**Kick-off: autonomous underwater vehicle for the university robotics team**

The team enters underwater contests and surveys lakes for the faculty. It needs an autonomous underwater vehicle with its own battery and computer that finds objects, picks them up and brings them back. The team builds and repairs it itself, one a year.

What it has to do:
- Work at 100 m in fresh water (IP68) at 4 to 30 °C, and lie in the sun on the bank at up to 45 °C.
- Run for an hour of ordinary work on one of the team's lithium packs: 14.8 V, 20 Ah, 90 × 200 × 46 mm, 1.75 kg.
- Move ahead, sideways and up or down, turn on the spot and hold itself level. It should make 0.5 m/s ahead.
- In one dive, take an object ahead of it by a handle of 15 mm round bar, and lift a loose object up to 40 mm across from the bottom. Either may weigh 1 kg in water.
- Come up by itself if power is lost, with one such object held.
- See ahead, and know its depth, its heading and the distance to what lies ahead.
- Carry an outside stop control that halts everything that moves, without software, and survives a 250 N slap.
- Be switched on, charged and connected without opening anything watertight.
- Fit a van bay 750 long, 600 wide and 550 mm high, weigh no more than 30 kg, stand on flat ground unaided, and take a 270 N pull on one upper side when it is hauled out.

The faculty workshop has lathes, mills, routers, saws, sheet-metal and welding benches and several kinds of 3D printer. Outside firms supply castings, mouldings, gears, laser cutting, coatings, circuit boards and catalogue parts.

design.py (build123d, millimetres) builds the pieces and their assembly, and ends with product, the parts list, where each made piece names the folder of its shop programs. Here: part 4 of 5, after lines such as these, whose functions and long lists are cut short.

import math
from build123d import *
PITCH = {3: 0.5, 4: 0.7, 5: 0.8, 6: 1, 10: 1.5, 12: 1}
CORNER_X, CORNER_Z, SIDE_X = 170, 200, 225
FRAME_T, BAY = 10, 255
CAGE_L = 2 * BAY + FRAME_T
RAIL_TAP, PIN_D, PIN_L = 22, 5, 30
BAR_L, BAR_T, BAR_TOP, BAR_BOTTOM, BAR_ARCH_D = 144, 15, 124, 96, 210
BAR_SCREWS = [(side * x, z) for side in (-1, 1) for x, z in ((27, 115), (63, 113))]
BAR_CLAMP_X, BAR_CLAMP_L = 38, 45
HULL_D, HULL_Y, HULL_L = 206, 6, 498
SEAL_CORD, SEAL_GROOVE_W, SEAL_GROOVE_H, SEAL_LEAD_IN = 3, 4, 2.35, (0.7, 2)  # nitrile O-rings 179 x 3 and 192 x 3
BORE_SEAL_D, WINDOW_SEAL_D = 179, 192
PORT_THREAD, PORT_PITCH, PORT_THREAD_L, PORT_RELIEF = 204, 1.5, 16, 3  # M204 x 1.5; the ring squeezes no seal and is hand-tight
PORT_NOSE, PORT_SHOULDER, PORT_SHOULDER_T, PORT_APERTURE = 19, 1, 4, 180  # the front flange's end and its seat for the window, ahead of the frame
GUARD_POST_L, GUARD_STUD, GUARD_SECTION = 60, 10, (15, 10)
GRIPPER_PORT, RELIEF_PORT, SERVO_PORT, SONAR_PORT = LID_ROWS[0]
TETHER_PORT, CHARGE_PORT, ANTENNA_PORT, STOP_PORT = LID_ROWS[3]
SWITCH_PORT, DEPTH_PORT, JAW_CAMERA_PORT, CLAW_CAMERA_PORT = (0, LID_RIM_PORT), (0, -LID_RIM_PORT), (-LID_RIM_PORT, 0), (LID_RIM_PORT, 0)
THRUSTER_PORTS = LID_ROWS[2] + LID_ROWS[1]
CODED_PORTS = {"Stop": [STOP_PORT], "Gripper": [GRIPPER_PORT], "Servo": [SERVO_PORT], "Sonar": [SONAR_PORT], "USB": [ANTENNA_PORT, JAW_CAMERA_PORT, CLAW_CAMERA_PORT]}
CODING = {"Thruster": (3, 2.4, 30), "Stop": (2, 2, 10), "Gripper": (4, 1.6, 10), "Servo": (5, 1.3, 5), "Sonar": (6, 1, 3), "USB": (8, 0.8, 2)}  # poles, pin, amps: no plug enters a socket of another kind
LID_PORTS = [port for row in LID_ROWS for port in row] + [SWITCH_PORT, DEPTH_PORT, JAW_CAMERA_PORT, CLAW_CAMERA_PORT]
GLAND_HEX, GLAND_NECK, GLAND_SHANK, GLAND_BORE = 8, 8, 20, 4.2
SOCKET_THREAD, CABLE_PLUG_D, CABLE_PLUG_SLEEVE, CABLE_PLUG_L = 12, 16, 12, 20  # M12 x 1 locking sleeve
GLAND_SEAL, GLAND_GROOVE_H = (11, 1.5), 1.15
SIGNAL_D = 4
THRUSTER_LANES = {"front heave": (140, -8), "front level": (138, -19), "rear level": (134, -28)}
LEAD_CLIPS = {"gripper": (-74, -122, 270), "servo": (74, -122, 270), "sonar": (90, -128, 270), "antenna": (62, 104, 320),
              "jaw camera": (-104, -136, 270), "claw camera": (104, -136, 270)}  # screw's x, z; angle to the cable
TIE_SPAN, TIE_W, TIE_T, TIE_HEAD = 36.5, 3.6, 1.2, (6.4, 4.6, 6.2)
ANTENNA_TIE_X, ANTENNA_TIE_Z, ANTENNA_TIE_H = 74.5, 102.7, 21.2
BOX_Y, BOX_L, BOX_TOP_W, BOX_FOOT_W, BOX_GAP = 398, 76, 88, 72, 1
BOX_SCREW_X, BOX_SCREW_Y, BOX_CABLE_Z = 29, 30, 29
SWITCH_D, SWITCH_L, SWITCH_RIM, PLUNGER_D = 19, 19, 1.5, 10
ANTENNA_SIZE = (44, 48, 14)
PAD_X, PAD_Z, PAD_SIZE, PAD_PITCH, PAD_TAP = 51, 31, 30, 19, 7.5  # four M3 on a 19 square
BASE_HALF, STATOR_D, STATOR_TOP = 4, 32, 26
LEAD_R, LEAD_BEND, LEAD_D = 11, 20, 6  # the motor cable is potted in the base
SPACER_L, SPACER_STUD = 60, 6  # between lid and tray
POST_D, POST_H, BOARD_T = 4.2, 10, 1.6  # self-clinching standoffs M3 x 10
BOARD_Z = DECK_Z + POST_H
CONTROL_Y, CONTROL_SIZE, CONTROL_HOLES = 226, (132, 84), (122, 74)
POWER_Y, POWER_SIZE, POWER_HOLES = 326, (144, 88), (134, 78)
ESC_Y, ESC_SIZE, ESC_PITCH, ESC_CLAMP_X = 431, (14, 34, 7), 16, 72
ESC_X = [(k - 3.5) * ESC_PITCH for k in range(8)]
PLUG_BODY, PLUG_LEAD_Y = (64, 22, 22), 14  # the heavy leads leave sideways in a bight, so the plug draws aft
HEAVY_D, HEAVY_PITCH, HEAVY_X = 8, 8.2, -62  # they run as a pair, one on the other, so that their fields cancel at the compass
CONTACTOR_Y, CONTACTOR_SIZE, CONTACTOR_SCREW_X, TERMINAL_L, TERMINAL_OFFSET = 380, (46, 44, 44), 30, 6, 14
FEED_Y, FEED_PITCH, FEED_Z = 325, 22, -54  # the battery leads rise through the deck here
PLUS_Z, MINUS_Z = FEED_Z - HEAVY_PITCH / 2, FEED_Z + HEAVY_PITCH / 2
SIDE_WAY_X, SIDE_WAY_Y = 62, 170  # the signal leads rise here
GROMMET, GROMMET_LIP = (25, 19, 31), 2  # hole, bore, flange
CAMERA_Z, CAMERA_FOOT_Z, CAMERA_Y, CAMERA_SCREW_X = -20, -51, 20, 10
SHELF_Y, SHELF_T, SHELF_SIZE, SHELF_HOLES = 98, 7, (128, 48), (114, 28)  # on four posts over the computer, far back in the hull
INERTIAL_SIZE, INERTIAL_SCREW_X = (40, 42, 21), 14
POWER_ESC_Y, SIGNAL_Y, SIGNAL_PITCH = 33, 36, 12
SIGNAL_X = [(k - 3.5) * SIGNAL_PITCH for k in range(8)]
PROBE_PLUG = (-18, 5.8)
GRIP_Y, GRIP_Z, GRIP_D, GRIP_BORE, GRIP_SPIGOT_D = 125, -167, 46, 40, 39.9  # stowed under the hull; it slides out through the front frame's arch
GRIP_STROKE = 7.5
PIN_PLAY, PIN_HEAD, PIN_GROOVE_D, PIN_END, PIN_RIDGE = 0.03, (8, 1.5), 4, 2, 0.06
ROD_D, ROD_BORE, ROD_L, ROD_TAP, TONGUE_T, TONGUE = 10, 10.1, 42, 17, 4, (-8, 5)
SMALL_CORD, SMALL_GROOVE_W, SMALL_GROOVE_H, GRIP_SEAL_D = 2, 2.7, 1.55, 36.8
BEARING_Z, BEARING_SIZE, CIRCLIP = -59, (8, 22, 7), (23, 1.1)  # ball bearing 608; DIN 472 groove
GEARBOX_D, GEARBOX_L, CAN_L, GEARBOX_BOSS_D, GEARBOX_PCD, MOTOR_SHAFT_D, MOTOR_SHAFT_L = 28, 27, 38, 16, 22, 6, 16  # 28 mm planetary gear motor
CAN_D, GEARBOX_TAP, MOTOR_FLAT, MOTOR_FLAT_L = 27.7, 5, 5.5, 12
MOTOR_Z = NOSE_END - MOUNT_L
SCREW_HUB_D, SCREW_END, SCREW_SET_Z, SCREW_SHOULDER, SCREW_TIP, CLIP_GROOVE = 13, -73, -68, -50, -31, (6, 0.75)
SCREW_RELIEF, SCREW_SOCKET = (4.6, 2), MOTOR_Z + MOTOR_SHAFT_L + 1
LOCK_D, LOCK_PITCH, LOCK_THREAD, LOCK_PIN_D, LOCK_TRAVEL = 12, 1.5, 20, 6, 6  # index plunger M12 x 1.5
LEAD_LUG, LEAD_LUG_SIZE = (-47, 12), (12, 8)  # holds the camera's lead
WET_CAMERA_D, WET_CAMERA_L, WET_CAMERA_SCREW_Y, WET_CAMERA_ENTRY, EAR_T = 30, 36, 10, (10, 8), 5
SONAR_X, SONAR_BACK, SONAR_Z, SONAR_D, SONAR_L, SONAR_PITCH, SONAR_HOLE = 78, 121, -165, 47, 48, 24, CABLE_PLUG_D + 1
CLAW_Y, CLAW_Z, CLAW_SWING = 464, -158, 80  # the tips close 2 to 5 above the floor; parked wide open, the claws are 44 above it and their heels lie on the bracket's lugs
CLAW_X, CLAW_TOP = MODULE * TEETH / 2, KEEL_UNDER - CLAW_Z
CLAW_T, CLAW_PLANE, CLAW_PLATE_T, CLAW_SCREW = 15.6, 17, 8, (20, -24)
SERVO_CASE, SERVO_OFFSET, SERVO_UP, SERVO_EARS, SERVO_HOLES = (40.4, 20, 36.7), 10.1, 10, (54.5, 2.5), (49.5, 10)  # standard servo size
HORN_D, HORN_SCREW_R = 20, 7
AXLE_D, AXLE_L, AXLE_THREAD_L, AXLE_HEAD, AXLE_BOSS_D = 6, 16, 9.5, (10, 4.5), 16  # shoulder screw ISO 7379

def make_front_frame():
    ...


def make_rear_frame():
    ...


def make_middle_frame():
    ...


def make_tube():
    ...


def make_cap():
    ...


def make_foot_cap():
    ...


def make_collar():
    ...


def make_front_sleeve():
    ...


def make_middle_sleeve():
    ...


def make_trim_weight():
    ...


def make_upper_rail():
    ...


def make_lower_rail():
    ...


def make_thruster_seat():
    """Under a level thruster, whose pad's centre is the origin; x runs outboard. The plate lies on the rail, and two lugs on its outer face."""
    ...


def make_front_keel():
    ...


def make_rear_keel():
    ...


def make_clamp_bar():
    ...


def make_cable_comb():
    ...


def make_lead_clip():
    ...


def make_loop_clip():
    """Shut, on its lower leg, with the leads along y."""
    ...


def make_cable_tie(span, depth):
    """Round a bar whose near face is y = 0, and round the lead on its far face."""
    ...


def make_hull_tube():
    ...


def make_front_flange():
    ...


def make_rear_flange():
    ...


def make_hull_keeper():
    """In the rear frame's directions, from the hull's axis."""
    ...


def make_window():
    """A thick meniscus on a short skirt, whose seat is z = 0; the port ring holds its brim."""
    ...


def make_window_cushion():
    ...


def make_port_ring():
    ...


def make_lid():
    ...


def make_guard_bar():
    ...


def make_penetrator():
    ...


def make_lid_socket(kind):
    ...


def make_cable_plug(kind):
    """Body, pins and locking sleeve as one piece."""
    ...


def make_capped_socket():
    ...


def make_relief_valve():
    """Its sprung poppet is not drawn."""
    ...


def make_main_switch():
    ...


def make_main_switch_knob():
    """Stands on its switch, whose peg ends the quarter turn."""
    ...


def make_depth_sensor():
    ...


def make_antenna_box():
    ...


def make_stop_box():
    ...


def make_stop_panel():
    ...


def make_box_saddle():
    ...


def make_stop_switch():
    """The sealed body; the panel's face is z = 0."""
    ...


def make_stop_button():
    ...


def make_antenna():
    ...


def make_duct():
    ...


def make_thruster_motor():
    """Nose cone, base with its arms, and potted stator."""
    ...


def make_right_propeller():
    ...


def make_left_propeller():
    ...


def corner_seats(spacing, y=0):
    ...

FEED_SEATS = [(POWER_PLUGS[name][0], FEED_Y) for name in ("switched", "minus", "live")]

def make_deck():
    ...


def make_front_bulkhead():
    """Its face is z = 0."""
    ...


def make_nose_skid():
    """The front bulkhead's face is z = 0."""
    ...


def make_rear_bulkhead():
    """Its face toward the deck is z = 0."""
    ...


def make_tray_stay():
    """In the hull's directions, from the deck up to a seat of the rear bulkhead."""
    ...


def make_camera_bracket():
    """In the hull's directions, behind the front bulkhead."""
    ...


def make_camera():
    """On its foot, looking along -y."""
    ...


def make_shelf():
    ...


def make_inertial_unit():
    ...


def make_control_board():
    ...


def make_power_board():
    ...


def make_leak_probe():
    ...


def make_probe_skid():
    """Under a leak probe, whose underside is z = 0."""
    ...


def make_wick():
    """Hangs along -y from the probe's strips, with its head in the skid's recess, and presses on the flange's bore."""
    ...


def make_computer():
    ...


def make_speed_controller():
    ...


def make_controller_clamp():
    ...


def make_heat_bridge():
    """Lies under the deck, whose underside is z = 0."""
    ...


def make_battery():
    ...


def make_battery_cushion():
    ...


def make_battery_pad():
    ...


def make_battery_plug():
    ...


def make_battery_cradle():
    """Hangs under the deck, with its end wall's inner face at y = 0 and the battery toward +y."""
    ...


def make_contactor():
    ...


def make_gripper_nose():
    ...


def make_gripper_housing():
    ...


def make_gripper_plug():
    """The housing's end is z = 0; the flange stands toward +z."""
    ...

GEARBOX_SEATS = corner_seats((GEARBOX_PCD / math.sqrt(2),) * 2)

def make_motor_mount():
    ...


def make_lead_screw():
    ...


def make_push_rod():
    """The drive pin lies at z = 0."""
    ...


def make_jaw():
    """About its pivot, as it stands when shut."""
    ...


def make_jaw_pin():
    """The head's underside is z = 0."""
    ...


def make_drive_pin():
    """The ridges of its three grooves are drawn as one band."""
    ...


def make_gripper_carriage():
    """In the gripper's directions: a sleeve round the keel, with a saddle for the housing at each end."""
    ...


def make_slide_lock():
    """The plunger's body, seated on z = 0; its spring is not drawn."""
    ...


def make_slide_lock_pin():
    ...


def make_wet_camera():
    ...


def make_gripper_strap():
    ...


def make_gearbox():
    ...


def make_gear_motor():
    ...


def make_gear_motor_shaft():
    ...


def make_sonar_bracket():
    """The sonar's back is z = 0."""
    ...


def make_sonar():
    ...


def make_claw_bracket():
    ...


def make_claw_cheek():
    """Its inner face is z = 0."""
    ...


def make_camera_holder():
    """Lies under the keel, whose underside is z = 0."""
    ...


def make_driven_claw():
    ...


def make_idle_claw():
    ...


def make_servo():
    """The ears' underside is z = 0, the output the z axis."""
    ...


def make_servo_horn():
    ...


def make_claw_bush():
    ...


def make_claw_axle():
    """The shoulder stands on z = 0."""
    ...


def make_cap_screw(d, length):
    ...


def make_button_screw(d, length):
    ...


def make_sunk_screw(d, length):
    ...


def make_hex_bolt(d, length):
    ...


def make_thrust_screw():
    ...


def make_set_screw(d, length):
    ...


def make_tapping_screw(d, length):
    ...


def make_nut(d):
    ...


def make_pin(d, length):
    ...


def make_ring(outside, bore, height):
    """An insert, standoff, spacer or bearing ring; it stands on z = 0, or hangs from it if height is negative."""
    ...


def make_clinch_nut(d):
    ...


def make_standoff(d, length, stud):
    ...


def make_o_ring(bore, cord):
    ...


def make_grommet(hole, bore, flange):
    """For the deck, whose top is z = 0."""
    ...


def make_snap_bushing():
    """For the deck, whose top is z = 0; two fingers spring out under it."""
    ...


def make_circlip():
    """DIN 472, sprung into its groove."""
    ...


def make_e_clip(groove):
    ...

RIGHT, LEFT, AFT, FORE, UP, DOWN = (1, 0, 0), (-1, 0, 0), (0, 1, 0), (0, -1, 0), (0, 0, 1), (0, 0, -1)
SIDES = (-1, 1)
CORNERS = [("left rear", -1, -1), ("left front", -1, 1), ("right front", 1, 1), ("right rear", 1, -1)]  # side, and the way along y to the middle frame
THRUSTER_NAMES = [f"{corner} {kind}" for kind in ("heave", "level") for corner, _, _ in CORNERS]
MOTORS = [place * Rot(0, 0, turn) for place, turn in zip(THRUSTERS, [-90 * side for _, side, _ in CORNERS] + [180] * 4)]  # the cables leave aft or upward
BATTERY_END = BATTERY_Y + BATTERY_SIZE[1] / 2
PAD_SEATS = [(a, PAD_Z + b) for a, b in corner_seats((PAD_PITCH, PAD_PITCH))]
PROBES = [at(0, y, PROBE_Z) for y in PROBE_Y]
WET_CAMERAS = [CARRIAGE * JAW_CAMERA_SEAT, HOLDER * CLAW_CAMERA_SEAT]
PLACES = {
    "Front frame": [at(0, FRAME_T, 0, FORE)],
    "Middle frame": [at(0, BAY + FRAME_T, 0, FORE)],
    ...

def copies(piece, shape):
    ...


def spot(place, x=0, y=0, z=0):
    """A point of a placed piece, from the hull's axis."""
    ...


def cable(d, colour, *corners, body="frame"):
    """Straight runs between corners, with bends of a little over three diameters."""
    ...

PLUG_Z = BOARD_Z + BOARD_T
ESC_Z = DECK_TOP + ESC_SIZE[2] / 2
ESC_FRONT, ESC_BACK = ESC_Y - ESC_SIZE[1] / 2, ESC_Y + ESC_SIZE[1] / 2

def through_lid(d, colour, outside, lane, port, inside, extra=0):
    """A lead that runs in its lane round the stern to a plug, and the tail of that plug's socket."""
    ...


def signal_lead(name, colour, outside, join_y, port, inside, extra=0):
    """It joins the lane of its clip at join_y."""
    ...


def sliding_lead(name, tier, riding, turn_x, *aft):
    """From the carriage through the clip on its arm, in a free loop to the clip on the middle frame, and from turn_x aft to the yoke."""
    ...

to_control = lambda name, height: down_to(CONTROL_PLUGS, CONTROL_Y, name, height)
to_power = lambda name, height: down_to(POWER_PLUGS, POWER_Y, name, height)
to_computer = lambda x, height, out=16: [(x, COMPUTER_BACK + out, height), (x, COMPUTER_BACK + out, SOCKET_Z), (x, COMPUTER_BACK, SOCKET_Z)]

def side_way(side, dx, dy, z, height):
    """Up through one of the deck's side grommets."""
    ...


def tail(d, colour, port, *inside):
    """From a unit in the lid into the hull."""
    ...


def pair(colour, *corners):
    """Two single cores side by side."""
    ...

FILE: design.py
def thruster_cables(k):
    _, side, inboard = CORNERS[k % 4]
    port, upright = THRUSTER_PORTS[k], k < 4
    start = [spot(MOTORS[k], LEAD_R, 0, -BASE_HALF), spot(MOTORS[k], LEAD_R, 0, -BASE_HALF - LEAD_BEND)]
    x, y, z = start[-1]
    across, height = THRUSTER_LANES.get(THRUSTER_NAMES[k].partition(" ")[2], (abs(x), z))
    lane = (side * across, height)
    if upright and inboard < 0:
        run, extra = [], 0
    elif upright:
        run, extra = [(x, y + 60, z), (lane[0], y + 130, height)], 8
    else:
        run, extra = [(x, y, height), (lane[0], y + 65, height)], 15 * (inboard > 0)
    controller = port[0] + side * ESC_PITCH / 2 * (1 if upright else -1)
    return through_lid(LEAD_D, "black", start + run, lane, port, [(controller, ESC_BACK + 24, ESC_Z), (controller, ESC_BACK, ESC_Z)], extra)


def camera_lead(place):
    return [spot(place, 0, 0, -WET_CAMERA_ENTRY[1]), spot(place, 0, 0, -WET_CAMERA_ENTRY[1] - 15)]


def cables():
    """The cores that run together in a lead are drawn as one cable."""
    under, lead_y, plug_x = -38, BATTERY_END + PLUG_LEAD_Y, PLUG_BODY[0] / 2
    switched, minus, live = [[(x, y, z), (x, y, BOARD_Z)] for (x, y), z in zip(FEED_SEATS, (PLUS_Z, MINUS_Z, FEED_Z))]
    bight = lambda z: [(-plug_x, lead_y, z), (HEAVY_X, lead_y, z), (HEAVY_X, FEED_Y, z)]
    terminals = [(x, CONTACTOR_Y - CONTACTOR_SIZE[1] / 2 - TERMINAL_L, PLUS_Z) for x, _ in FEED_SEATS[:2]]
    tied = [spot(PLACES["Antenna tie"][0], 0, ANTENNA_TIE_H + SIGNAL_D / 2 + rise, -along) for along, rise in ((-16, -2), (16, 2.4))]
    lug_x, lug_z, joined_z = LEAD_LUG[0], GRIP_Z + LEAD_LUG[1], GRIP_Z + SIGNAL_D
    gripper_y, claw_side = GRIP_Y - MOTOR_Z + GEARBOX_L + CAN_L + 2, CLAW_X + SERVO_OFFSET + SERVO_CASE[0] / 2
    box_z, pulse_x = CORNER_Z + BOX_CABLE_Z, [x - math.copysign(5, x) for x in ESC_X]
    inertial = spot(PLACES["Inertial unit"][0], 0, INERTIAL_SIZE[1] / 2 + 6, INERTIAL_SIZE[2] / 2)
    front_probe, rear_probe = [spot(probe, *PROBE_PLUG, BOARD_T) for probe in PROBES]
    bow_top, bow_foot = [spot(tie, 0, FRAME_T + SIGNAL_D / 2, along) for tie, along in zip(PLACES["Cable tie"], (16, -24))]
    return [
        *[lead for k in range(8) for lead in thruster_cables(k)],
        *[cable(5, "red", (x, ESC_FRONT, ESC_Z), (x, ESC_FRONT - 18, ESC_Z), (x, ESC_FRONT - 18, 24), (x, POWER_Y + POWER_ESC_Y, 24), (x, POWER_Y + POWER_ESC_Y, PLUG_Z)) for x in ESC_X],
        *[cable(2, "yellow", (x, ESC_FRONT, ESC_Z), (x, ESC_FRONT - 8, ESC_Z), (x, ESC_FRONT - 8, 31), (plug, CONTROL_Y + SIGNAL_Y, 31), (plug, CONTROL_Y + SIGNAL_Y, PLUG_Z)) for x, plug in zip(pulse_x, SIGNAL_X)],
        cable(HEAVY_D, "red", *bight(PLUS_Z), (*FEED_SEATS[1], PLUS_Z), terminals[1]),
        cable(HEAVY_D, "red", terminals[0], *switched),
        cable(HEAVY_D, "black", *bight(MINUS_Z), *minus),
        cable(4, "red", (-10, BATTERY_END + PLUG_BODY[1], FEED_Z), (-10, FEED_Y - 28, FEED_Z), (live[0][0], FEED_Y - 28, FEED_Z), *live),
        cable(4, "red", *to_power("control", 20)[::-1], *to_control("supply", 20)),
        cable(4, "red", *to_power("computer", 38)[::-1], *to_computer(-29, 38)),
        tail(4, "red", SWITCH_PORT, (4, 474, 58), *to_power("main switch", 58)),
        tail(4, "red", CHARGE_PORT, (-8, 460, 40), *to_power("charge", 40)),
        cable(3, "red", (-CONTACTOR_SIZE[0] / 2, CONTACTOR_Y - TERMINAL_OFFSET, -43), (4 - SIDE_WAY_X, CONTACTOR_Y - TERMINAL_OFFSET, -43), *side_way(-1, 4, -3, -43, 22), *to_control("coil", 22)),
        *sliding_lead("gripper", -1, [(0, gripper_y, GRIP_Z)], -82, GRIPPER_PORT,
                      [(-48, 470, under), (-48, 440, under), (-SIDE_WAY_X, 390, under), *side_way(-1, 0, 4, under, 14), *to_control("gripper", 14)]),
        *sliding_lead("jaw camera", 1, [*camera_lead(WET_CAMERAS[0]), (lug_x, 234, lug_z), (lug_x, 266, lug_z), (-32, 304, joined_z), (0, 326, joined_z)], -90, JAW_CAMERA_PORT,
                      [(-56, 474, 20), (-56, 440, 20), (-48, 405, 47), *to_computer(-35, 47)], -7),
        *signal_lead("claw camera", "black", camera_lead(WET_CAMERAS[1]), 375, CLAW_CAMERA_PORT, [(56, 474, 20), (56, 440, 20), (48, 405, 47), *to_computer(35, 47)], -7),
        *signal_lead("servo", "black", [(claw_side, CLAW_Y - 20, CLAW_Z), (LEAD_CLIPS["servo"][0], CLAW_Y - 20, CLAW_Z)], CLAW_Y + 6, SERVO_PORT,
                     [(36, 460, -44), (SIDE_WAY_X - 3, 390, -44), *side_way(1, -3, -3, -44, 16), *to_control("servo", 16)], 7),
        *signal_lead("sonar", "black", [(SONAR_X, SONAR_BACK + 8, SONAR_Z), (SONAR_X, BAY - 55, SONAR_Z)], BAY - 10, SONAR_PORT,
                     [(48, 470, under), (48, 440, under), (SIDE_WAY_X + 3, 390, under), *side_way(1, 3, 3, under, 14), *to_control("sonar", 14)]),
        *through_lid(SIGNAL_D, "black", [(CORNER_X + SWITCH_D / 2, BOX_Y, box_z), (CORNER_X + 56, BOX_Y, box_z), (CORNER_X + 56, BOX_Y + 40, 165), (164, 490, 146), (164, CAGE_L + 18, 146), bow_top, bow_foot],
                     bow_foot[::2], STOP_PORT, [(40, 460, 40), *to_control("stop", 40)]),
        *signal_lead("antenna", "light grey", [(ANTENNA_SIZE[0] / 2 - CORNER_X, BOX_Y, box_z), (56 - CORNER_X, BOX_Y, box_z), (-25, 385, 170), (30, 320, 147), (50, 282, 138), *tied, (91, 292, 140)], 345,
                     ANTENNA_PORT, [(6, 460, 48), *to_computer(0, 48)]),
        tail(4, "blue", TETHER_PORT, (-24, 468, 53), *to_computer(-16, 53)),
        tail(2, "white", DEPTH_PORT, (24, 478, -51), (24, 445, -51), (SIDE_WAY_X + 4, 400, -46), *side_way(1, 4, -4, -46, 22), *to_control("depth", 22)),
        cable(3, "black", inertial, (0, SHELF_Y + 44, inertial[2]), (4, 166, 34), *to_control("inertial", 34)),
        cable(4, "light grey", (12, CAMERA_Y + 12, -12), (12, CAMERA_Y + 26, -12), (12, CAMERA_Y + 26, 26), *to_computer(29, 26, 14)),
        cable(2, "grey", *to_control("computer", 14)[::-1], *to_computer(16, 14, 22)),
        *pair("white", front_probe, (*front_probe[:2], -73), (-22, 29, -68), (-36, 27, -62), (-44, 10, -46), (-44, 10, 33), (-44, 140, 33), *to_control("front probe", 36)),
        *pair("white", rear_probe, (*rear_probe[:2], -66), (rear_probe[0], 480, -52), (rear_probe[0], 445, -52), (-SIDE_WAY_X - 4, 400, -45), *side_way(-1, -4, -3, -45, 30), *to_control("rear probe", 30)),
    ]


# Order of assembly

def named(piece, numbers=None):
    return [f"{piece}-{k}" for k in numbers or range(1, len(PLACES[piece]) + 1)]


def share(piece, k, sets):
    """The numbers of the copies that belong to the k-th of several like sets."""
    each = len(PLACES[piece]) // sets
    return range(k * each + 1, (k + 1) * each + 1)


def axis_of(place, way=UP):
    return [round(v, 4) + 0 for v in (place * Pos(*way)).position - place.position]


def put(piece, travel=30, numbers=None, way=UP):
    """Steps that bring copies in from the side that way points to in their own coordinates."""
    steps = {}
    for name in named(piece, numbers):
        steps.setdefault(tuple(axis_of(PLACES[piece][int(name.rpartition("-")[2]) - 1], way)), []).append(name)
    return [{"put": names, "from": list(side), "travel": travel} for side, names in steps.items()]


def bring(names, side, travel):
    return [{"put": names, "from": list(side), "travel": travel}]


def group(name, first, *steps):
    return [{"group": name, "steps": [{"put": [first]}] + [step for some in steps for step in some]}]


def propeller_of(k):
    return f"{('Right', 'Left')[k % 2]} propeller-{k // 2 + 1}"


def thruster(k):
    """The parts of one bought thruster."""
    return [f"Duct-{k + 1}", f"Thruster motor-{k + 1}", propeller_of(k), *named("Arm screw", share("Arm screw", k, 8))]


def order():
    steps = []
    for k, (corner, _, _) in enumerate(CORNERS):
        own = lambda piece, travel: put(piece, travel, share(piece, k, 4))
        sonar = bring(["Sonar bracket-1"], LEFT, 10) + put("Sonar bracket screw", 20) + put("Sonar", 20) + put("Sonar screw", 12) if corner == "right front" else []
        steps += group(f"seat {k + 1}", f"Thruster seat-{k + 1}", bring(thruster(k + 4), UP, 20), own("Level pad screw", 24))
        steps += group(f"lower rail {k + 1}", f"Lower rail-{k + 1}", sonar, bring([f"@seat {k + 1}"], UP, 24), own("Seat screw", 26))
    steps += group("lead screw", "Lead screw-1", bring(["Bearing inner ring-1", "Bearing outer ring-1"], FORE, 35), put("E-clip", 14, way=LEFT))
    steps += group("gear motor", "Motor mount-1", bring(["Gearbox-1", "Gear motor-1", "Gear motor shaft-1"], AFT, 22), put("Gear motor screw", 24))
    steps += group("gripper plug", "Gripper plug-1", put("Housing seal", 10, [2], DOWN), put("Port seal", 6, [len(LID_PORTS) + 1], DOWN), put("Penetrator", 26))
    steps += group("main gripper", "Gripper nose-1", put("Rod seal", 42, [2]), put("Rod seal", 36, [1]), put("Housing seal", 30, [1], DOWN), put("Push rod", 70, way=DOWN), bring(["@lead screw"], AFT, 40),
                   put("Circlip", 20, way=DOWN), bring(["@gear motor"], AFT, 20), put("Mount screw", 95), put("Hub set screw", 22),
                   bring(["Jaw-1"], LEFT, 40), bring(["Jaw-2"], RIGHT, 40), put("Jaw pin", 34), put("Jaw pin clip", 12, way=LEFT), put("Drive pin", 26),
                   put("Gripper housing", 130, way=DOWN), bring(["@gripper plug"], AFT, 24), put("Housing screw", 12))
    steps += group("carriage", "Gripper carriage-1", put("Gripper camera", 14, [1]), put("Gripper camera screw", 14, [1, 2]), put("Loop clip", 10, [1]), put("Loop clip screw", 14, [1]), bring(["Slide lock nut-1"], UP, 26))
    steps += group("front keel", "Front keel-1", bring(["@carriage"], AFT, 110), bring(["Slide lock-1", "Slide lock pin-1"], RIGHT, 30))
    steps += group("driven claw", "Driven claw-1", put("Axle insert", 14, [2]))
    steps += group("claw cheek", "Claw cheek-1", put("Claw bush", 10))
    steps += group("claw camera", "Camera holder-1", put("Gripper camera", 14, [2]), put("Gripper camera screw", 14, [3, 4]))
    steps += group("rear keel", "Rear keel-1", bring(["Claw bracket-1"], DOWN, 10), put("Claw bracket screw", 20), put("Axle insert", 14, [1]), bring(["Servo-1", "Servo horn-1"], DOWN, 30),
                   put("Servo screw", 20), bring(["@driven claw"], AFT, 26), put("Horn screw", 24), put("Idle claw", 26), put("Claw axle", 32, [1]),
                   bring(["@claw cheek"], AFT, 10), put("Cheek screw", 20), put("Claw axle", 32, [2]), bring(["@claw camera"], DOWN, 10), put("Holder screw", 20))
    steps += group("antenna box", "Antenna box-1", put("Antenna", 45, way=DOWN))
    steps += group("stop box", "Stop box-1", put("Stop panel", 10), bring(["Stop switch-1", "Stop button-1"], UP, 26))
    steps += group("hull", "Hull tube-1", put("Front flange", 32), put("Rear flange", 32), put("Lid dowel", 16), put("Window cushion", 22), put("Window seal", 16, [2]), put("Window seal", 10, [1]),
                   put("Window", 24), put("Port ring", 50))
    steps += group("lid", "Lid-1", put("Port seal", 6, range(1, len(LID_PORTS) + 1), DOWN), put("Lid socket", 26), *[put(f"{kind} socket", 26) for kind in (*CODED_PORTS, "Tether", "Charge")],
                   bring(["Main switch-1", "Main switch knob-1"], AFT, 26), put("Depth sensor", 26), put("Relief valve", 26), put("Port nut", 24), put("Tray spacer", 26),
                   put("Bore seal", 24, [1]), put("Bore seal", 18, [2]), put("Guard post", 14), put("Guard bar", 10), put("Guard screw", 24))
    for k in range(2):
        steps += group(f"skid {k + 1}", f"Probe skid-{k + 1}", bring([f"Wick-{k + 1}"], UP, 20))
        steps += group(f"cradle {k + 1}", f"Battery cradle-{k + 1}", bring(named("Battery pad", share("Battery pad", k, 2)), UP, 55))
    steps += group("camera", "Camera bracket-1", put("Camera", 10), put("Sensor screw", 16, [1, 2]))
    steps += group("shelf", "Shelf-1", put("Inertial unit", 10), put("Sensor screw", 16, [3, 4]))
    steps += group("front bulkhead", "Front bulkhead-1", bring(["Nose skid-1"], DOWN, 24), put("Nose skid screw", 14), bring(["@camera"], AFT, 40), put("Camera bracket screw", 16))
    steps += group("tray", "Deck-1", put("Board standoff", 14, way=DOWN), put("Clinch nut", 6), put("Snap bushing", 12), put("Grommet", 8),
                   bring(["@front bulkhead"], FORE, 70), put("Heat bridge", 10, way=DOWN), put("Rear bulkhead", 75, way=DOWN), put("Deck screw", 14),
                   bring(["@lid"], AFT, 20), put("Spacer screw", 20), put("Bridge screw", 80), put("Leak probe", 10, way=DOWN), bring(["@skid 1", "@skid 2"], DOWN, 10), put("Probe screw", 20),
                   put("Contactor", 20, way=DOWN), put("Battery cushion", 20, way=DOWN), put("Battery", 20, way=DOWN), put("Battery plug", 16, way=AFT), bring(["@cradle 1", "@cradle 2"], DOWN, 62),
                   put("Underdeck screw", 14), put("Speed controller", 10), put("Controller clamp", 14), put("Controller clamp screw", 22),
                   put("Tray stay", 20), put("Stay screw", 24), put("Stay foot screw", 14),
                   put("Control board", 10), put("Power board", 10), put("Computer", 10), put("Board screw", 10), put("Shelf post", 10), bring(["@shelf"], UP, 10), put("Shelf screw", 20))
    steps += [{"put": ["Middle frame-1"]}] + put("Rail pin", 26) + put("Clamp bar", 10, way=DOWN) + put("Bar screw", 30) + bring(named("Cable comb", [1, 2]) + ["Lead clip-1"], AFT, 8)
    steps += put("Clip screw", 16, range(1, 6)) + put("Loop clip", 10, [2]) + put("Loop clip screw", 14, [2])
    steps += put("Tube", 300) + put("Collar", 280, range(1, 5)) + put("Middle sleeve", 280) + put("Cap screw", 65, range(1, 9))
    steps += bring(["@antenna box", "@stop box"], UP, 30) + put("Box saddle", 26, way=DOWN) + put("Box screw", 20)
    steps += put("Front sleeve", 75, way=DOWN) + put("Collar", 60, range(5, 9), DOWN)
    steps += put("Trim weight", 130, [1, 2], DOWN) + put("Trim weight", 375, [3, 4]) + put("Weight screw", 16)
    steps += put("Upper rail", 15, way=LEFT) + bring(["@lower rail 2", "@lower rail 3", "@front keel"], FORE, 15) + bring(["@lower rail 1", "@lower rail 4", "@rear keel"], AFT, 15)
    steps += put("Front frame", 50) + put("Rear frame", 50) + put("Rail screw", 34) + put("Cap", 20) + put("Cap screw", 45, range(9, 25))
    steps += put("Foot cap", 20) + put("Foot cap screw", 36) + put("Tube screw", 24) + put("Collar set screw", 18)
    steps += bring(named("Cable comb", [3, 4]) + named("Lead clip")[1:], AFT, 8) + put("Clip screw", 16, range(6, len(PLACES["Clip screw"]) + 1))
    for k, (_, side, _) in enumerate(CORNERS):
        steps += [{"put": thruster(k), "path": [[side * 5, 0, 0], [0, 0, 42], [side * 160, 0, 0]]}] + put("Pad screw", 22, share("Pad screw", k, 4))
    steps += bring(["@main gripper"], DOWN, 100) + put("Gripper strap", 80, way=FORE) + put("Strap screw", 70)
    steps += bring(["@hull"], FORE, 560) + put("Hull keeper", 10, way=FORE) + put("Keeper screw", 16) + put("Lock nut", 10) + put("Hull clamp screw", 50) + bring(["@tray"], AFT, 550) + put("Lid screw", 34)
    steps += put("Cable plug", 70) + [step for kind in CODED_PORTS for step in put(f"{kind} lead plug", 70)] + [{"put": named("Cable tie") + named("Antenna tie"), "in_place": "tied"}]
    return steps


# What is made, and what is bought

WHITE, BLACK, STAINLESS = "white plastic", "black plastic", "stainless steel"
ALUMINIUM, ACETAL = "aluminium 6061-T6", "acetal (POM)"
THRUSTER = "underwater thruster, 76 mm propeller, flooded brushless motor 490 KV, 14.8 V 17 A, 40 N, 300 m"
GEAR_MOTOR = "planetary gear motor 28 mm, 12 V, 220 rpm, 0.2 N m"
SERVO = "underwater servo, standard size, 7.4 V 3 A, 3.4 N m, 200 m"
STOP_SWITCH = "sealed latching stop switch, normally closed, 24 V 5 A, 200 m"
CABLE_TIE = "cable tie 3.6 x 140, UV-stabilised nylon, 180 N"
SLIDE_LOCK = "index plunger M12x1.5, pin 6, travel 6, no rest position, stainless"
MAIN_SWITCH = "sealed rotary bulkhead switch M10 with detent, 24 V 10 A, 300 m"


def made(material, finish, *pieces, **more):
    return {piece: {"folder": piece.lower().replace(" ", "_"), "material": material, "finish": finish, **more} for piece in pieces}


def standard(name, *pieces, finish=STAINLESS):
    return {piece: {"bought": name, "finish": finish, **({"material": "stainless steel 316"} if finish == STAINLESS else {})} for piece in pieces}


def unit(piece, name, material, finish, grams, *threads, **more):
    return {piece: {"bought": name, "material": material, "finish": finish, "grams": grams, **more, **({"threads": list(threads)} if threads else {})}}


def thread(male, d, start, end, x=0, y=0):
    return {"male": male, "d": d, "pitch": PITCH.get(d, PORT_PITCH), "from": [x, y, start], "to": [x, y, end]}


def cross_thread(d, start, end):
    return {"male": False, "d": d, "pitch": PITCH[d], "from": list(start), "to": list(end)}


def connector(kind, socket, plug):
    poles, pin, amps = CODING[kind]
    rating = f"{poles} poles of {pin} mm, {amps} A, 300 m"
    return {**unit(socket, f"keyed underwater bulkhead socket M10 with tails, {rating}", "aluminium", "black anodised aluminium", 11,
                   thread(True, 10, 0, -GLAND_SHANK), thread(True, SOCKET_THREAD, GLAND_HEX, GLAND_HEX + GLAND_NECK)),
            **unit(plug, f"keyed underwater cable plug with locking sleeve M12 x 1, {rating}", "acetal and polyurethane", BLACK, 6, thread(False, SOCKET_THREAD, 0, GLAND_NECK + 1))}


def pieces():
    port_thread = thread(True, 10, 0, -GLAND_SHANK)
    return {
        **made("HDPE", WHITE, "Front frame", "Middle frame", "Rear frame", "Upper rail", "Lower rail", "Front keel", "Rear keel"),
        **made("HDPE", WHITE, "Clamp bar", threads=[thread(False, 4, BAR_T, 0, *seat) for seat in BAR_SCREWS]
               + [cross_thread(4, (side * BAR_CLAMP_X, BAR_TOP, BAR_T / 2), (side * BAR_CLAMP_X, BAR_BOTTOM + 3, BAR_T / 2)) for side in SIDES]),
        **made("aluminium 6063-T6", "#1493d2 anodised aluminium", "Tube"),
        **made(ACETAL, WHITE, "Cap", "Foot cap", "Collar", "Front sleeve", "Middle sleeve"),
        **made("stainless steel 316", "black paint", "Trim weight"),  # coated, as they lie on the aluminium tubes
        **made("PA12", "#24436f plastic", "Antenna box"),
        **made("PA12", "#2050c0 plastic", "Stop box"),
        **made("PA12", "#27336f plastic", "Front bulkhead", "Rear bulkhead"),
        **made("PA12", "#d8b848 plastic", "Shelf"),
        **made("PA12", WHITE, "Box saddle", "Nose skid", "Camera bracket", "Cable comb", "Lead clip"),
        **made("PA12", BLACK, "Stop panel", "Thruster seat", "Controller clamp", "Battery cradle", "Tray stay",
               "Probe skid", "Gripper carriage", "Gripper strap", "Camera holder", "Claw bracket", "Claw cheek", "Driven claw", "Idle claw"),
        **made(ALUMINIUM, "#e4e9ee paint", "Hull tube", inside="black paint"),
        **made(ALUMINIUM, "black anodised aluminium", "Front flange", threads=[thread(True, PORT_THREAD, HULL_Y + PORT_NOSE - 1, HULL_Y + PORT_NOSE - PORT_THREAD_L)]),
        **made(ALUMINIUM, "aluminium", "Port ring", threads=[thread(False, PORT_THREAD, 0, PORT_NOSE)]),
        **made(ALUMINIUM, "black anodised aluminium", "Rear flange", "Lid", "Guard bar", "Gripper nose", "Gripper housing", "Gripper plug"),
        **made(ALUMINIUM, "aluminium", "Motor mount", "Heat bridge"),
        **made("acrylic", "clear", "Window"),
        **made("rubber NBR", "black rubber", "Window cushion"),
        **made("aluminium 5052-H32", "black anodised aluminium", "Deck", "Sonar bracket", "Hull keeper"),
        **made("foam", "black rubber", "Battery cushion", "Battery pad"),  # soft EPDM sponge
        **made("foam", "dark grey rubber", "Wick"),  # open-cell PVA sponge
        **made("FR4", "green plastic", "Control board", "Power board"),
        **made("FR4", BLACK, "Leak probe"),
        **made("phosphor bronze", "bronze", "Lead screw", threads=[thread(True, 6, SCREW_TIP, SCREW_SHOULDER + SCREW_RELIEF[1])]),
        **made("stainless steel 316", STAINLESS, "Push rod", threads=[thread(False, 6, -ROD_L, ROD_TAP - ROD_L)]),
        **made(ACETAL, BLACK, "Jaw"),

        # On thrusters and grippers, every screw in a metal thread is set with medium threadlocker
        **standard("ISO4762 M3x25", "Cap screw", "Mount screw"),
        **standard("ISO4762 M3x16", "Foot cap screw"),
        **standard("ISO4017 M3x18", "Pad screw"),  # an open spanner reaches them between rail and hull
        **standard("ISO4762 M3x12", "Sensor screw"),
        **standard("ISO4762 M3x10", "Gripper camera screw", "Level pad screw"),
        **standard("ISO4762 M3x20", "Horn screw"),
        **standard("ISO4762 M3x8", "Gear motor screw", "Sonar screw"),
        **standard("ISO4762 M4x10", "Underdeck screw", "Stay foot screw"),
        **standard("ISO4762 M4x16", "Spacer screw", "Claw bracket screw", "Holder screw", "Sonar bracket screw", "Shelf screw"),
        **standard("ISO4762 M4x20", "Stay screw", "Controller clamp screw", "Bridge screw", "Seat screw"),
        **standard("ISO4762 M4x30", "Lid screw"),
        **standard("ISO7380 M3x8", "Housing screw", "Board screw"),
        **standard("ISO7380 M5x12", "Weight screw", "Keeper screw"),
        **standard("ISO7380 M5x16", "Tube screw"),
        **standard("ISO7380 M6x20", "Guard screw"),
        **standard("ISO10642 M4x25", "Bar screw"),
        **standard("ISO10642 M6x30", "Rail screw"),
        **standard("ISO4026 M4x10", "Collar set screw"),
        **standard("ISO4026 M3x4", "Hub set screw"),
        **standard("TAPPING 2.9x9.5", "Deck screw", "Nose skid screw"),
        **standard("TAPPING 2.9x13", "Camera bracket screw", "Clip screw", "Probe screw"),
        **standard("TAPPING 3.5x16", "Box screw", "Strap screw", "Cheek screw"),
        **standard("TAPPING 3.5x9.5", "Servo screw", "Loop clip screw"),
        **standard("ISO4032 M4", "Lock nut"),
        **standard("ISO4035 M10", "Port nut"),
        **standard("ISO4035 M12x1.5", "Slide lock nut"),
        **standard("ISO2338 5x30", "Rail pin", "Lid dowel"),
        **standard("STANDOFF M3x10", "Board standoff"),
        **standard("CLINCH M4", "Clinch nut"),
        **standard("DIN6799 6", "E-clip"),
        **standard("DIN6799 4", "Jaw pin clip"),
        **standard("BEARING 608", "Bearing inner ring", "Bearing outer ring", finish="steel"),
        **standard("INSERT M5x10", "Axle insert", finish="brass"),
        **standard("ORING 179x3", "Bore seal", finish="black rubber"),
        **standard("ORING 192x3", "Window seal", finish="black rubber"),
        **standard("ORING 11x1.5", "Port seal", finish="black rubber"),
        **standard("ORING 36.8x2", "Housing seal", finish="black rubber"),
        **standard("ORING 9.5x2", "Rod seal", finish="black rubber"),

        **unit("Duct", THRUSTER, "polycarbonate", BLACK, 129, *[cross_thread(3, (PAD_X, y, z), (PAD_X - PAD_TAP, y, z)) for y, z in PAD_SEATS]),
        **unit("Thruster motor", THRUSTER, "polycarbonate, with copper and steel in epoxy", BLACK, 130),
        **unit("Right propeller", THRUSTER, "polycarbonate, on a stainless bell with coated magnets", BLACK, 82),
        **unit("Left propeller", THRUSTER, "polycarbonate, on a stainless bell with coated magnets", BLACK, 82),
        **unit("Arm screw", THRUSTER, "stainless steel 316", STAINLESS, 0.7),
        **unit("Penetrator", "potted cable penetrator M10, 300 m", "aluminium", "black anodised aluminium", 9, port_thread),
        **connector("Thruster", "Lid socket", "Cable plug"),
        **{piece: entry for kind in CODED_PORTS for piece, entry in connector(kind, f"{kind} socket", f"{kind} lead plug").items()},
        **unit("Tether socket", "wet Ethernet bulkhead socket M10 with its cap, 300 m", "aluminium", "black anodised aluminium", 22, port_thread),
        **unit("Depth sensor", "pressure sensor 30 bar, I2C, 3.3 V, M10", "aluminium", "red anodised aluminium", 11, port_thread),
        **unit("Charge socket", "wet bulkhead socket M10 with its cap, 2 shrouded poles, 10 A, 300 m", "aluminium", "red anodised aluminium", 22, port_thread),
        **unit("Main switch", MAIN_SWITCH, "aluminium", "black anodised aluminium", 14, port_thread),
        **unit("Main switch knob", MAIN_SWITCH, "aluminium", "red anodised aluminium", 5),
        **unit("Relief valve", "pressure relief valve M10 with vacuum test port, opens at 0.7 bar, 300 m", "aluminium", "red anodised aluminium", 15, port_thread),
        **unit("Guard post", "male-female hexagon standoff M6 x 60 + 10, 10 across flats, anodised aluminium", "aluminium", "black anodised aluminium", 13.6,
               thread(True, 6, 0, -GUARD_STUD), thread(False, 6, GUARD_POST_L, GUARD_POST_L - 15)),
        **unit("Hull clamp screw", "hexagon thrust screw M4 x 45 with nylon tip, stainless", "stainless steel 316", STAINLESS, 5.4, thread(True, 4, 0, -BAR_CLAMP_L)),
        **unit("Cable tie", CABLE_TIE, "pa66", BLACK, 0.71, flexible=True),
        **unit("Antenna tie", CABLE_TIE, "pa66", BLACK, 0.71, flexible=True),
        **unit("Loop clip", "nylon P-clip 8 mm, 10 wide, M4, black", "pa6", BLACK, 0.75, flexible=True),
        **unit("Slide lock", SLIDE_LOCK, "stainless steel 316", STAINLESS, 16, {**thread(True, LOCK_D, -1, -LOCK_THREAD), "pitch": LOCK_PITCH}),
        **unit("Slide lock pin", SLIDE_LOCK, "stainless steel pin with a pa6 knob", BLACK, 16),
        **unit("Tray spacer", "male-female hexagon standoff M4 x 60 + 6, 7 across flats, brass", "brass", "brass", 21, thread(True, 4, 0, -SPACER_STUD), thread(False, 4, SPACER_L, SPACER_L - 10)),
        **unit("Shelf post", "male-female hexagon standoff M4 x 60 + 6, 7 across flats, anodised aluminium", "aluminium", "black anodised aluminium", 6.7,
               thread(True, 4, 0, -SPACER_STUD), thread(False, 4, SPACER_L, SPACER_L - 10)),
        **unit("Snap bushing", "nylon snap bushing for a 12.7 mm hole, bore 9.5, 2 mm panel, black", "pa66", BLACK, 0.6),
        **unit("Grommet", "rubber grommet for a 25 mm hole, 25 x 19, 2 mm panel", "rubber", "black rubber", 2.99),
        **unit("Computer", "embedded vision computer with heat sink and fan, 9 to 20 V 25 W", "FR4 and aluminium", "dark grey paint", 240),
        **unit("Speed controller", "sensorless brushless speed controller, reversing, 7 to 26 V 30 A", "FR4 and aluminium", "blue plastic", 12),
        **unit("Battery", "lithium polymer pack 14.8 V 20 Ah, 300 A, with protection, balancer, thermistor and fuse", "lithium cells", "dark grey plastic", 1750),
        **unit("Battery plug", "keyed anti-spark battery plug, two poles, 250 A", "PA6 and brass", "red plastic", 50),
        **unit("Contactor", "sealed DC contactor 250 A, normally open, coil 12 V 0.3 A", "PBT and copper", BLACK, 230),
        **unit("Camera", "USB camera on a foot, 1080p, 5 V 1.5 W", "ABS", BLACK, 70, *[thread(False, 3, 0, 7, side * CAMERA_SCREW_X) for side in SIDES]),
        **unit("Gripper camera", "underwater USB camera, 1080p, 5 V 1 W, 300 m", "aluminium and glass", "black anodised aluminium", 45, *[thread(False, 3, 0, 7, 0, side * WET_CAMERA_SCREW_Y) for side in SIDES]),
        **unit("Inertial unit", "inertial attitude and heading sensor, serial, 5 V 0.5 W", "aluminium", "#c8402c paint", 65, *[thread(False, 3, 0, 7, side * INERTIAL_SCREW_X) for side in SIDES]),
        **unit("Sonar", "echo sounder sonar 115 kHz, serial, 5 V 0.5 W, 300 m", "aluminium and polyurethane", BLACK, 170, *[thread(False, 3, 0, 7, x, y) for x, y in corner_seats((SONAR_PITCH, SONAR_PITCH))]),
        **unit("Antenna", "potted USB Wi-Fi module with patch antenna, 5 V 1 W", "ceramic and epoxy", BLACK, 45),
        **unit("Stop switch", STOP_SWITCH, "stainless steel 316", BLACK, 22),
        **unit("Stop button", STOP_SWITCH, "acetal", "#b81c30 plastic", 10),
        **unit("Gear motor", GEAR_MOTOR, "zinc steel", "grey zinc steel", 85),
        **unit("Gearbox", GEAR_MOTOR, "steel and zinc", "steel", 70.2, *[thread(False, 3, 0, -GEARBOX_TAP, x, y) for x, y in GEARBOX_SEATS]),
        **unit("Gear motor shaft", GEAR_MOTOR, "steel C45", "steel", 5.3),
        **unit("Jaw pin", "headed hinge pin 5 x 28 with a groove for an E-clip, stainless", "stainless steel 316", STAINLESS, 5.3),
        **unit("Drive pin", "centre-grooved pin ISO 8742, 5 x 16, stainless", "stainless steel 316", STAINLESS, 2.5),
        **unit("Circlip", "bore circlip DIN 472 22 x 1, groove 23 x 1.1", "spring steel", "blackened steel", 1, flexible=True),
        **unit("Servo", SERVO, "aluminium", "black anodised aluminium", 74),
        **unit("Servo horn", SERVO, "aluminium", "aluminium", 6, *[thread(False, 3, CLAW_PLANE, CLAW_PLANE - 5, 0, side * HORN_SCREW_R) for side in SIDES]),
        **unit("Claw bush", "flanged plain bush 6 x 8 x 8, flange 12, plastic", "PPS with solid lubricant", "dark grey plastic", 0.35),
        **unit("Claw axle", "shoulder screw 6 x 16, M5, ISO 7379, stainless", "stainless steel 316", STAINLESS, 7.5, thread(True, 5, 0, -AXLE_THREAD_L)),
    }


def hinge(name, place, axis, **more):
    return {"name": name, "type": "hinge", "on": "frame", "moves": name, "at": [round(v, 3) for v in place.position], "axis": list(axis), **more}


def slide(name, place, axis, travel, **more):
    return {**hinge(name, place, axis, range=travel, **more), "type": "slide"}


CARRIED = ["Gripper carriage", "Slide lock", "Slide lock nut", "Gripper strap", "Strap screw", "Gripper nose", "Gripper housing", "Gripper plug", "Penetrator", "Housing screw", "Housing seal", "Rod seal",
           "Motor mount", "Gearbox", "Gear motor", "Gear motor screw", "Mount screw", "Bearing outer ring", "Circlip", "Jaw pin", "Jaw pin clip"]
SCREW_TURN = 360 * GRIP_STROKE / PITCH[6]
spin = lambda heave, level: {name: (heave if k < 4 else level[k % 4]) * (-1, 1)[k % 2] for k, name in enumerate(THRUSTER_NAMES)}  # positive: water from inlet to outlet

if __name__ == "__main__":
    assembly = Compound(children=[
        *copies("Front frame", make_front_frame()),  # Front frame
        *copies("Middle frame", make_middle_frame()),  # Middle frame
        *copies("Rear frame", make_rear_frame()),  # Rear frame
        *copies("Tube", make_tube()),  # Tube
        *copies("Cap", make_cap()),  # Cap
        *copies("Foot cap", make_foot_cap()),  # Foot cap
        *copies("Tube screw", make_button_screw(5, 16)),  # Tube screw

        *copies("Collar", make_collar()),  # Collar
        *copies("Front sleeve", make_front_sleeve()),  # Front sleeve
        *copies("Middle sleeve", make_middle_sleeve()),  # Middle sleeve
        *copies("Cap screw", make_cap_screw(3, 25)),  # Cap screw
        *copies("Foot cap screw", make_cap_screw(3, 16)),  # Foot cap screw
        *copies("Collar set screw", make_set_screw(4, 10)),  # Collar set screw
        *copies("Trim weight", make_trim_weight()),  # Trim weight
        *copies("Weight screw", make_button_screw(5, 12)),  # Weight screw
        *copies("Upper rail", make_upper_rail()),  # Upper rail
        *copies("Lower rail", make_lower_rail()),  # Lower rail
        *copies("Front keel", make_front_keel()),  # Front keel
        *copies("Rear keel", make_rear_keel()),  # Rear keel
        *copies("Rail screw", make_sunk_screw(6, 30)),  # Rail screw
        *copies("Rail pin", make_pin(PIN_D, PIN_L)),  # Rail pin
        *copies("Clamp bar", make_clamp_bar()),  # Clamp bar
        *copies("Bar screw", make_sunk_screw(4, 25)),  # Bar screw
        *copies("Hull clamp screw", make_thrust_screw()),  # Hull clamp screw
        *copies("Lock nut", make_nut(4)),  # Lock nut
        *copies("Cable comb", make_cable_comb()),  # Cable comb
        *copies("Lead clip", make_lead_clip()),  # Lead clip
        *copies("Clip screw", make_tapping_screw(2.9, 13)),  # Clip screw
        *copies("Loop clip", make_loop_clip()),  # Loop clip
        *copies("Loop clip screw", make_tapping_screw(3.5, 9.5)),  # Loop clip screw
        *copies("Cable tie", make_cable_tie(TIE_SPAN, FRAME_T)),  # Cable tie
        *copies("Antenna tie", make_cable_tie(FRAME_T, ANTENNA_TIE_H)),  # Antenna tie
        *copies("Antenna box", make_antenna_box()),  # Antenna box
        *copies("Stop box", make_stop_box()),  # Stop box
        *copies("Box saddle", make_box_saddle()),  # Box saddle
        *copies("Box screw", make_tapping_screw(3.5, 16)),  # Box screw
        *copies("Antenna", make_antenna()),  # Antenna
        *copies("Stop panel", make_stop_panel()),  # Stop panel
        *copies("Stop switch", make_stop_switch()),  # Stop switch
        *copies("Stop button", make_stop_button()),  # Stop button
        *copies("Duct", make_duct()),  # Duct
        *copies("Thruster motor", make_thruster_motor()),  # Thruster motor
        *copies("Right propeller", make_right_propeller()),  # Right propeller
        *copies("Left propeller", make_left_propeller()),  # Left propeller
        *copies("Arm screw", make_tapping_screw(2.9, 9.5)),  # Arm screw
        *copies("Pad screw", make_hex_bolt(3, 18)),  # Pad screw
        *copies("Thruster seat", make_thruster_seat()),  # Thruster seat
        *copies("Level pad screw", make_cap_screw(3, 10)),  # Level pad screw
        *copies("Seat screw", make_cap_screw(4, 20)),  # Seat screw
        *copies("Hull tube", make_hull_tube()),  # Hull tube
        *copies("Front flange", make_front_flange()),  # Front flange
        *copies("Rear flange", make_rear_flange()),  # Rear flange
        *copies("Window", make_window()),  # Window
        *copies("Port ring", make_port_ring()),  # Port ring
        *copies("Window cushion", make_window_cushion()),  # Window cushion
        *copies("Window seal", make_o_ring(WINDOW_SEAL_D, SEAL_CORD)),  # Window seal
        *copies("Hull keeper", make_hull_keeper()),  # Hull keeper
        *copies("Keeper screw", make_button_screw(5, 12)),  # Keeper screw
        *copies("Lid dowel", make_pin(PIN_D, PIN_L)),  # Lid dowel
        *copies("Bore seal", make_o_ring(BORE_SEAL_D, SEAL_CORD)),  # Bore seal
        *copies("Lid", make_lid()),  # Lid
        *copies("Lid screw", make_cap_screw(4, 30)),  # Lid screw
        *copies("Guard post", make_standoff(6, GUARD_POST_L, GUARD_STUD)),  # Guard post
        *copies("Guard bar", make_guard_bar()),  # Guard bar
        *copies("Guard screw", make_button_screw(6, 20)),  # Guard screw
        *copies("Lid socket", make_lid_socket("Thruster")),  # Lid socket
        *copies("Cable plug", make_cable_plug("Thruster")),  # Cable plug
        *copies("Stop socket", make_lid_socket("Stop")),  # Stop socket
        *copies("Stop lead plug", make_cable_plug("Stop")),  # Stop lead plug
        *copies("Gripper socket", make_lid_socket("Gripper")),  # Gripper socket
        *copies("Gripper lead plug", make_cable_plug("Gripper")),  # Gripper lead plug
        *copies("Servo socket", make_lid_socket("Servo")),  # Servo socket
        *copies("Servo lead plug", make_cable_plug("Servo")),  # Servo lead plug
        *copies("Sonar socket", make_lid_socket("Sonar")),  # Sonar socket
        *copies("Sonar lead plug", make_cable_plug("Sonar")),  # Sonar lead plug
        *copies("USB socket", make_lid_socket("USB")),  # USB socket
        *copies("USB lead plug", make_cable_plug("USB")),  # USB lead plug
        *copies("Penetrator", make_penetrator()),  # Penetrator
        *copies("Tether socket", make_capped_socket()),  # Tether socket
        *copies("Charge socket", make_capped_socket()),  # Charge socket
        *copies("Main switch", make_main_switch()),  # Main switch
        *copies("Main switch knob", make_main_switch_knob()),  # Main switch knob
        *copies("Depth sensor", make_depth_sensor()),  # Depth sensor
        *copies("Relief valve", make_relief_valve()),  # Relief valve
        *copies("Port seal", make_o_ring(*GLAND_SEAL)),  # Port seal
        *copies("Port nut", make_nut(10)),  # Port nut
        *copies("Tray spacer", make_standoff(4, SPACER_L, SPACER_STUD)),  # Tray spacer
        *copies("Spacer screw", make_cap_screw(4, 16)),  # Spacer screw
        *copies("Tray stay", make_tray_stay()),  # Tray stay
        *copies("Stay screw", make_cap_screw(4, 20)),  # Stay screw
        *copies("Stay foot screw", make_cap_screw(4, 10)),  # Stay foot screw
        *copies("Front bulkhead", make_front_bulkhead()),  # Front bulkhead
        *copies("Nose skid", make_nose_skid()),  # Nose skid
        *copies("Nose skid screw", make_tapping_screw(2.9, 9.5)),  # Nose skid screw
        *copies("Rear bulkhead", make_rear_bulkhead()),  # Rear bulkhead
        *copies("Deck", make_deck()),  # Deck
        *copies("Deck screw", make_tapping_screw(2.9, 9.5)),  # Deck screw
        *copies("Board standoff", make_ring(POST_D, 3, POST_H)),  # Board standoff
        *copies("Board screw", make_button_screw(3, 8)),  # Board screw
        *copies("Clinch nut", make_clinch_nut(4)),  # Clinch nut
        *copies("Snap bushing", make_snap_bushing()),  # Snap bushing
        *copies("Grommet", make_grommet(*GROMMET)),  # Grommet
        *copies("Computer", make_computer()),  # Computer
        *copies("Control board", make_control_board()),  # Control board
        *copies("Power board", make_power_board()),  # Power board
        *copies("Speed controller", make_speed_controller()),  # Speed controller
        *copies("Controller clamp", make_controller_clamp()),  # Controller clamp
        *copies("Controller clamp screw", make_cap_screw(4, 20)),  # Controller clamp screw
        *copies("Heat bridge", make_heat_bridge()),  # Heat bridge
        *copies("Bridge screw", make_cap_screw(4, 20)),  # Bridge screw
        *copies("Battery cushion", make_battery_cushion()),  # Battery cushion
        *copies("Battery", make_battery()),  # Battery
        *copies("Battery plug", make_battery_plug()),  # Battery plug
        *copies("Battery cradle", make_battery_cradle()),  # Battery cradle
        *copies("Battery pad", make_battery_pad()),  # Battery pad
        *copies("Contactor", make_contactor()),  # Contactor
        *copies("Underdeck screw", make_cap_screw(4, 10)),  # Underdeck screw
        *copies("Camera bracket", make_camera_bracket()),  # Camera bracket
        *copies("Camera", make_camera()),  # Camera
        *copies("Camera bracket screw", make_tapping_screw(2.9, 13)),  # Camera bracket screw
        *copies("Shelf", make_shelf()),  # Shelf
        *copies("Shelf post", make_standoff(4, SPACER_L, SPACER_STUD)),  # Shelf post
        *copies("Shelf screw", make_cap_screw(4, 16)),  # Shelf screw
        *copies("Inertial unit", make_inertial_unit()),  # Inertial unit
        *copies("Sensor screw", make_cap_screw(3, 12)),  # Sensor screw
        *copies("Leak probe", make_leak_probe()),  # Leak probe
        *copies("Probe skid", make_probe_skid()),  # Probe skid
        *copies("Wick", make_wick()),  # Wick
        *copies("Probe screw", make_tapping_screw(2.9, 13)),  # Probe screw
        *copies("Gripper nose", make_gripper_nose()),  # Gripper nose
        *copies("Gripper housing", make_gripper_housing()),  # Gripper housing
        *copies("Gripper plug", make_gripper_plug()),  # Gripper plug
        *copies("Housing screw", make_button_screw(3, 8)),  # Housing screw
        *copies("Housing seal", make_o_ring(GRIP_SEAL_D, SMALL_CORD)),  # Housing seal
        *copies("Rod seal", make_o_ring(ROD_D - 0.5, SMALL_CORD)),  # Rod seal
        *copies("Motor mount", make_motor_mount()),  # Motor mount
        *copies("Gearbox", make_gearbox()),  # Gearbox
        *copies("Gear motor", make_gear_motor()),  # Gear motor
        *copies("Gear motor shaft", make_gear_motor_shaft()),  # Gear motor shaft
        *copies("Gear motor screw", make_cap_screw(3, 8)),  # Gear motor screw
        *copies("Mount screw", make_cap_screw(3, 25)),  # Mount screw
        *copies("Lead screw", make_lead_screw()),  # Lead screw
        *copies("Hub set screw", make_set_screw(3, 4)),  # Hub set screw
        *copies("Bearing inner ring", make_ring(12.5, BEARING_SIZE[0], BEARING_SIZE[2])),  # Bearing inner ring
        *copies("Bearing outer ring", make_ring(BEARING_SIZE[1], 12.6, BEARING_SIZE[2])),  # Bearing outer ring
        *copies("Circlip", make_circlip()),  # Circlip
        *copies("E-clip", make_e_clip(CLIP_GROOVE[0])),  # E-clip
        *copies("Push rod", make_push_rod()),  # Push rod
        *copies("Drive pin", make_drive_pin()),  # Drive pin
        *copies("Jaw", make_jaw()),  # Jaw
        *copies("Jaw pin", make_jaw_pin()),  # Jaw pin
        *copies("Jaw pin clip", make_e_clip(PIN_GROOVE_D)),  # Jaw pin clip
        *copies("Gripper carriage", make_gripper_carriage()),  # Gripper carriage
        *copies("Slide lock", make_slide_lock()),  # Slide lock
        *copies("Slide lock pin", make_slide_lock_pin()),  # Slide lock pin
        *copies("Slide lock nut", make_nut(LOCK_D)),  # Slide lock nut
        *copies("Gripper strap", make_gripper_strap()),  # Gripper strap
        *copies("Strap screw", make_tapping_screw(3.5, 16)),  # Strap screw
        *copies("Gripper camera", make_wet_camera()),  # Gripper camera
        *copies("Gripper camera screw", make_cap_screw(3, 10)),  # Gripper camera screw
        *copies("Camera holder", make_camera_holder()),  # Camera holder
        *copies("Holder screw", make_cap_screw(4, 16)),  # Holder screw
        *copies("Sonar bracket", make_sonar_bracket()),  # Sonar bracket
        *copies("Sonar bracket screw", make_cap_screw(4, 16)),  # Sonar bracket screw
        *copies("Sonar", make_sonar()),  # Sonar
        *copies("Sonar screw", make_cap_screw(3, 8)),  # Sonar screw
        *copies("Claw bracket", make_claw_bracket()),  # Claw bracket
        *copies("Claw bracket screw", make_cap_screw(4, 16)),  # Claw bracket screw
        *copies("Servo", make_servo()),  # Servo
        *copies("Servo horn", make_servo_horn()),  # Servo horn
        *copies("Servo screw", make_tapping_screw(3.5, 9.5)),  # Servo screw
        *copies("Driven claw", make_driven_claw()),  # Driven claw
        *copies("Horn screw", make_cap_screw(3, 20)),  # Horn screw
        *copies("Idle claw", make_idle_claw()),  # Idle claw
        *copies("Axle insert", make_ring(AXLE_D, 5, -10)),  # Axle insert
        *copies("Claw axle", make_claw_axle()),  # Claw axle
        *copies("Claw cheek", make_claw_cheek()),  # Claw cheek
        *copies("Claw bush", make_claw_bush()),  # Claw bush
        *copies("Cheek screw", make_tapping_screw(3.5, 16)),  # Cheek screw
    ])

    # Supply rails
    #   14.8 V, 136 A at full thrust, 208 A if all eight reverse at once: battery > plug > contactor > power board (16 mm2 leads) > eight 25 A fuses > XT60 > speed controllers
    #     > 30 A lid sockets > thruster motors (3 x 1.5 mm2; 17 A each, 26 A for a moment when one reverses)
    #   14.8 V, 10 A: battery plug > 10 A fuse on the power board > main switch in the lid > one 5 A fuse to the computer, one to the control board; with it off, the contactor is open too
    #   16.8 V, 8 A: charge socket in the lid > the same 10 A fuse > battery; the hull stays shut, and the relief valve lets gas out
    #   12 V, 3 A: converter on the control board > stop button > both the contactor's coil (0.3 A) and a bridge chip > main gripper motor;
    #     the chip itself holds it to 1.3 A when it grips (670 N on the rod, 90 N at the tips), and the processor cuts it at 0.7 A on the open stop
    #   7.4 V, 3 A: converter on the control board, enabled through the stop button > rear gripper servo
    #   5 V, 1 A: converter on the control board > sonar, inertial unit; 3.3 V from it > STM32, depth sensor, leak probes
    # Signals: control board > eight pulse leads > speed controllers; depth sensor (I2C), sonar, inertial unit and computer (serial) and both leak probes > control board;
    #   three cameras and Wi-Fi module (USB, with their 5 V) and tether socket (Ethernet) > computer. A press on the stop button, or a break in its lead, cuts all ten drives without software.
    product = {
        "name": "Blue Nemo underwater vehicle",
        "yearly": 1,
        "pieces": pieces(),
        "bodies": {
            "frame": ["Middle frame-1"],
            **{name: [propeller_of(k)] for k, name in enumerate(THRUSTER_NAMES)},
            "gripper slide": [*[name for piece in CARRIED for name in named(piece)], f"Port seal-{len(LID_PORTS) + 1}", "Gripper camera-1", *named("Gripper camera screw", [1, 2]), "Loop clip-1", "Loop clip screw-1"],
            "slide lock": ["Slide lock pin-1"],
            "main gripper": ["Gear motor shaft-1", "Lead screw-1", "Hub set screw-1", "Bearing inner ring-1", "E-clip-1"],
            "push rod": ["Push rod-1", "Drive pin-1"],
            "left jaw": ["Jaw-1"],
            "right jaw": ["Jaw-2"],
            "rear gripper": ["Servo horn-1", "Driven claw-1", "Axle insert-2", "Claw axle-2", *named("Horn screw")],
            "idle claw": ["Idle claw-1"],
            "stop button": ["Stop button-1"],
            "main switch": ["Main switch knob-1"],
        },
        "joins": [
            *[[pin, "Middle frame-1", "press"] for pin in named("Rail pin")],
            *[[flange, "Hull tube-1", "glue"] for flange in ("Front flange-1", "Rear flange-1")],
            ["Window cushion-1", "Front flange-1", "glue"], ["Lid dowel-1", "Rear flange-1", "press"],
            *[[tie, "Rear frame-1", "tie"] for tie in named("Cable tie")], ["Antenna tie-1", "Middle frame-1", "tie"],
            ["Antenna-1", "Antenna box-1", "glue"], ["Stop panel-1", "Stop box-1", "glue"], ["Stop switch-1", "Stop panel-1", "glue"],
            *[[f"Box saddle-{k}", f"Tube-{tube}", "clamp"] for k, tube in ((1, 1), (2, 3))],
            *[[part, "Deck-1", "press"] for part in named("Board standoff") + named("Clinch nut")],
            *[[bushing, "Deck-1", "snap"] for bushing in named("Snap bushing")],
            *[[controller, "Deck-1", "glue"] for controller in named("Speed controller")],  # on thermal adhesive tape
            *[[cushion, "Deck-1", "glue"] for cushion in named("Battery cushion")],
            *[[pad, f"Battery cradle-{k + 1}", "glue"] for k in range(2) for pad in named("Battery pad", share("Battery pad", k, 2))],
            ["Battery plug-1", "Battery-1", "press"],  # sprung contacts that a hand pulls apart
            ["Drive pin-1", "Push rod-1", "press"],
            ["Bearing outer ring-1", "Gripper nose-1", "press"], ["Bearing inner ring-1", "Lead screw-1", "press"],  # transition fits, each between a shoulder and a clip
            *[[strap, "Gripper housing-1", "clamp"] for strap in named("Gripper strap")],
            ["Axle insert-1", "Claw bracket-1", "press"], ["Axle insert-2", "Driven claw-1", "press"],  # knurled and set hot
            ["Claw bush-1", "Claw cheek-1", "press"],
        ],
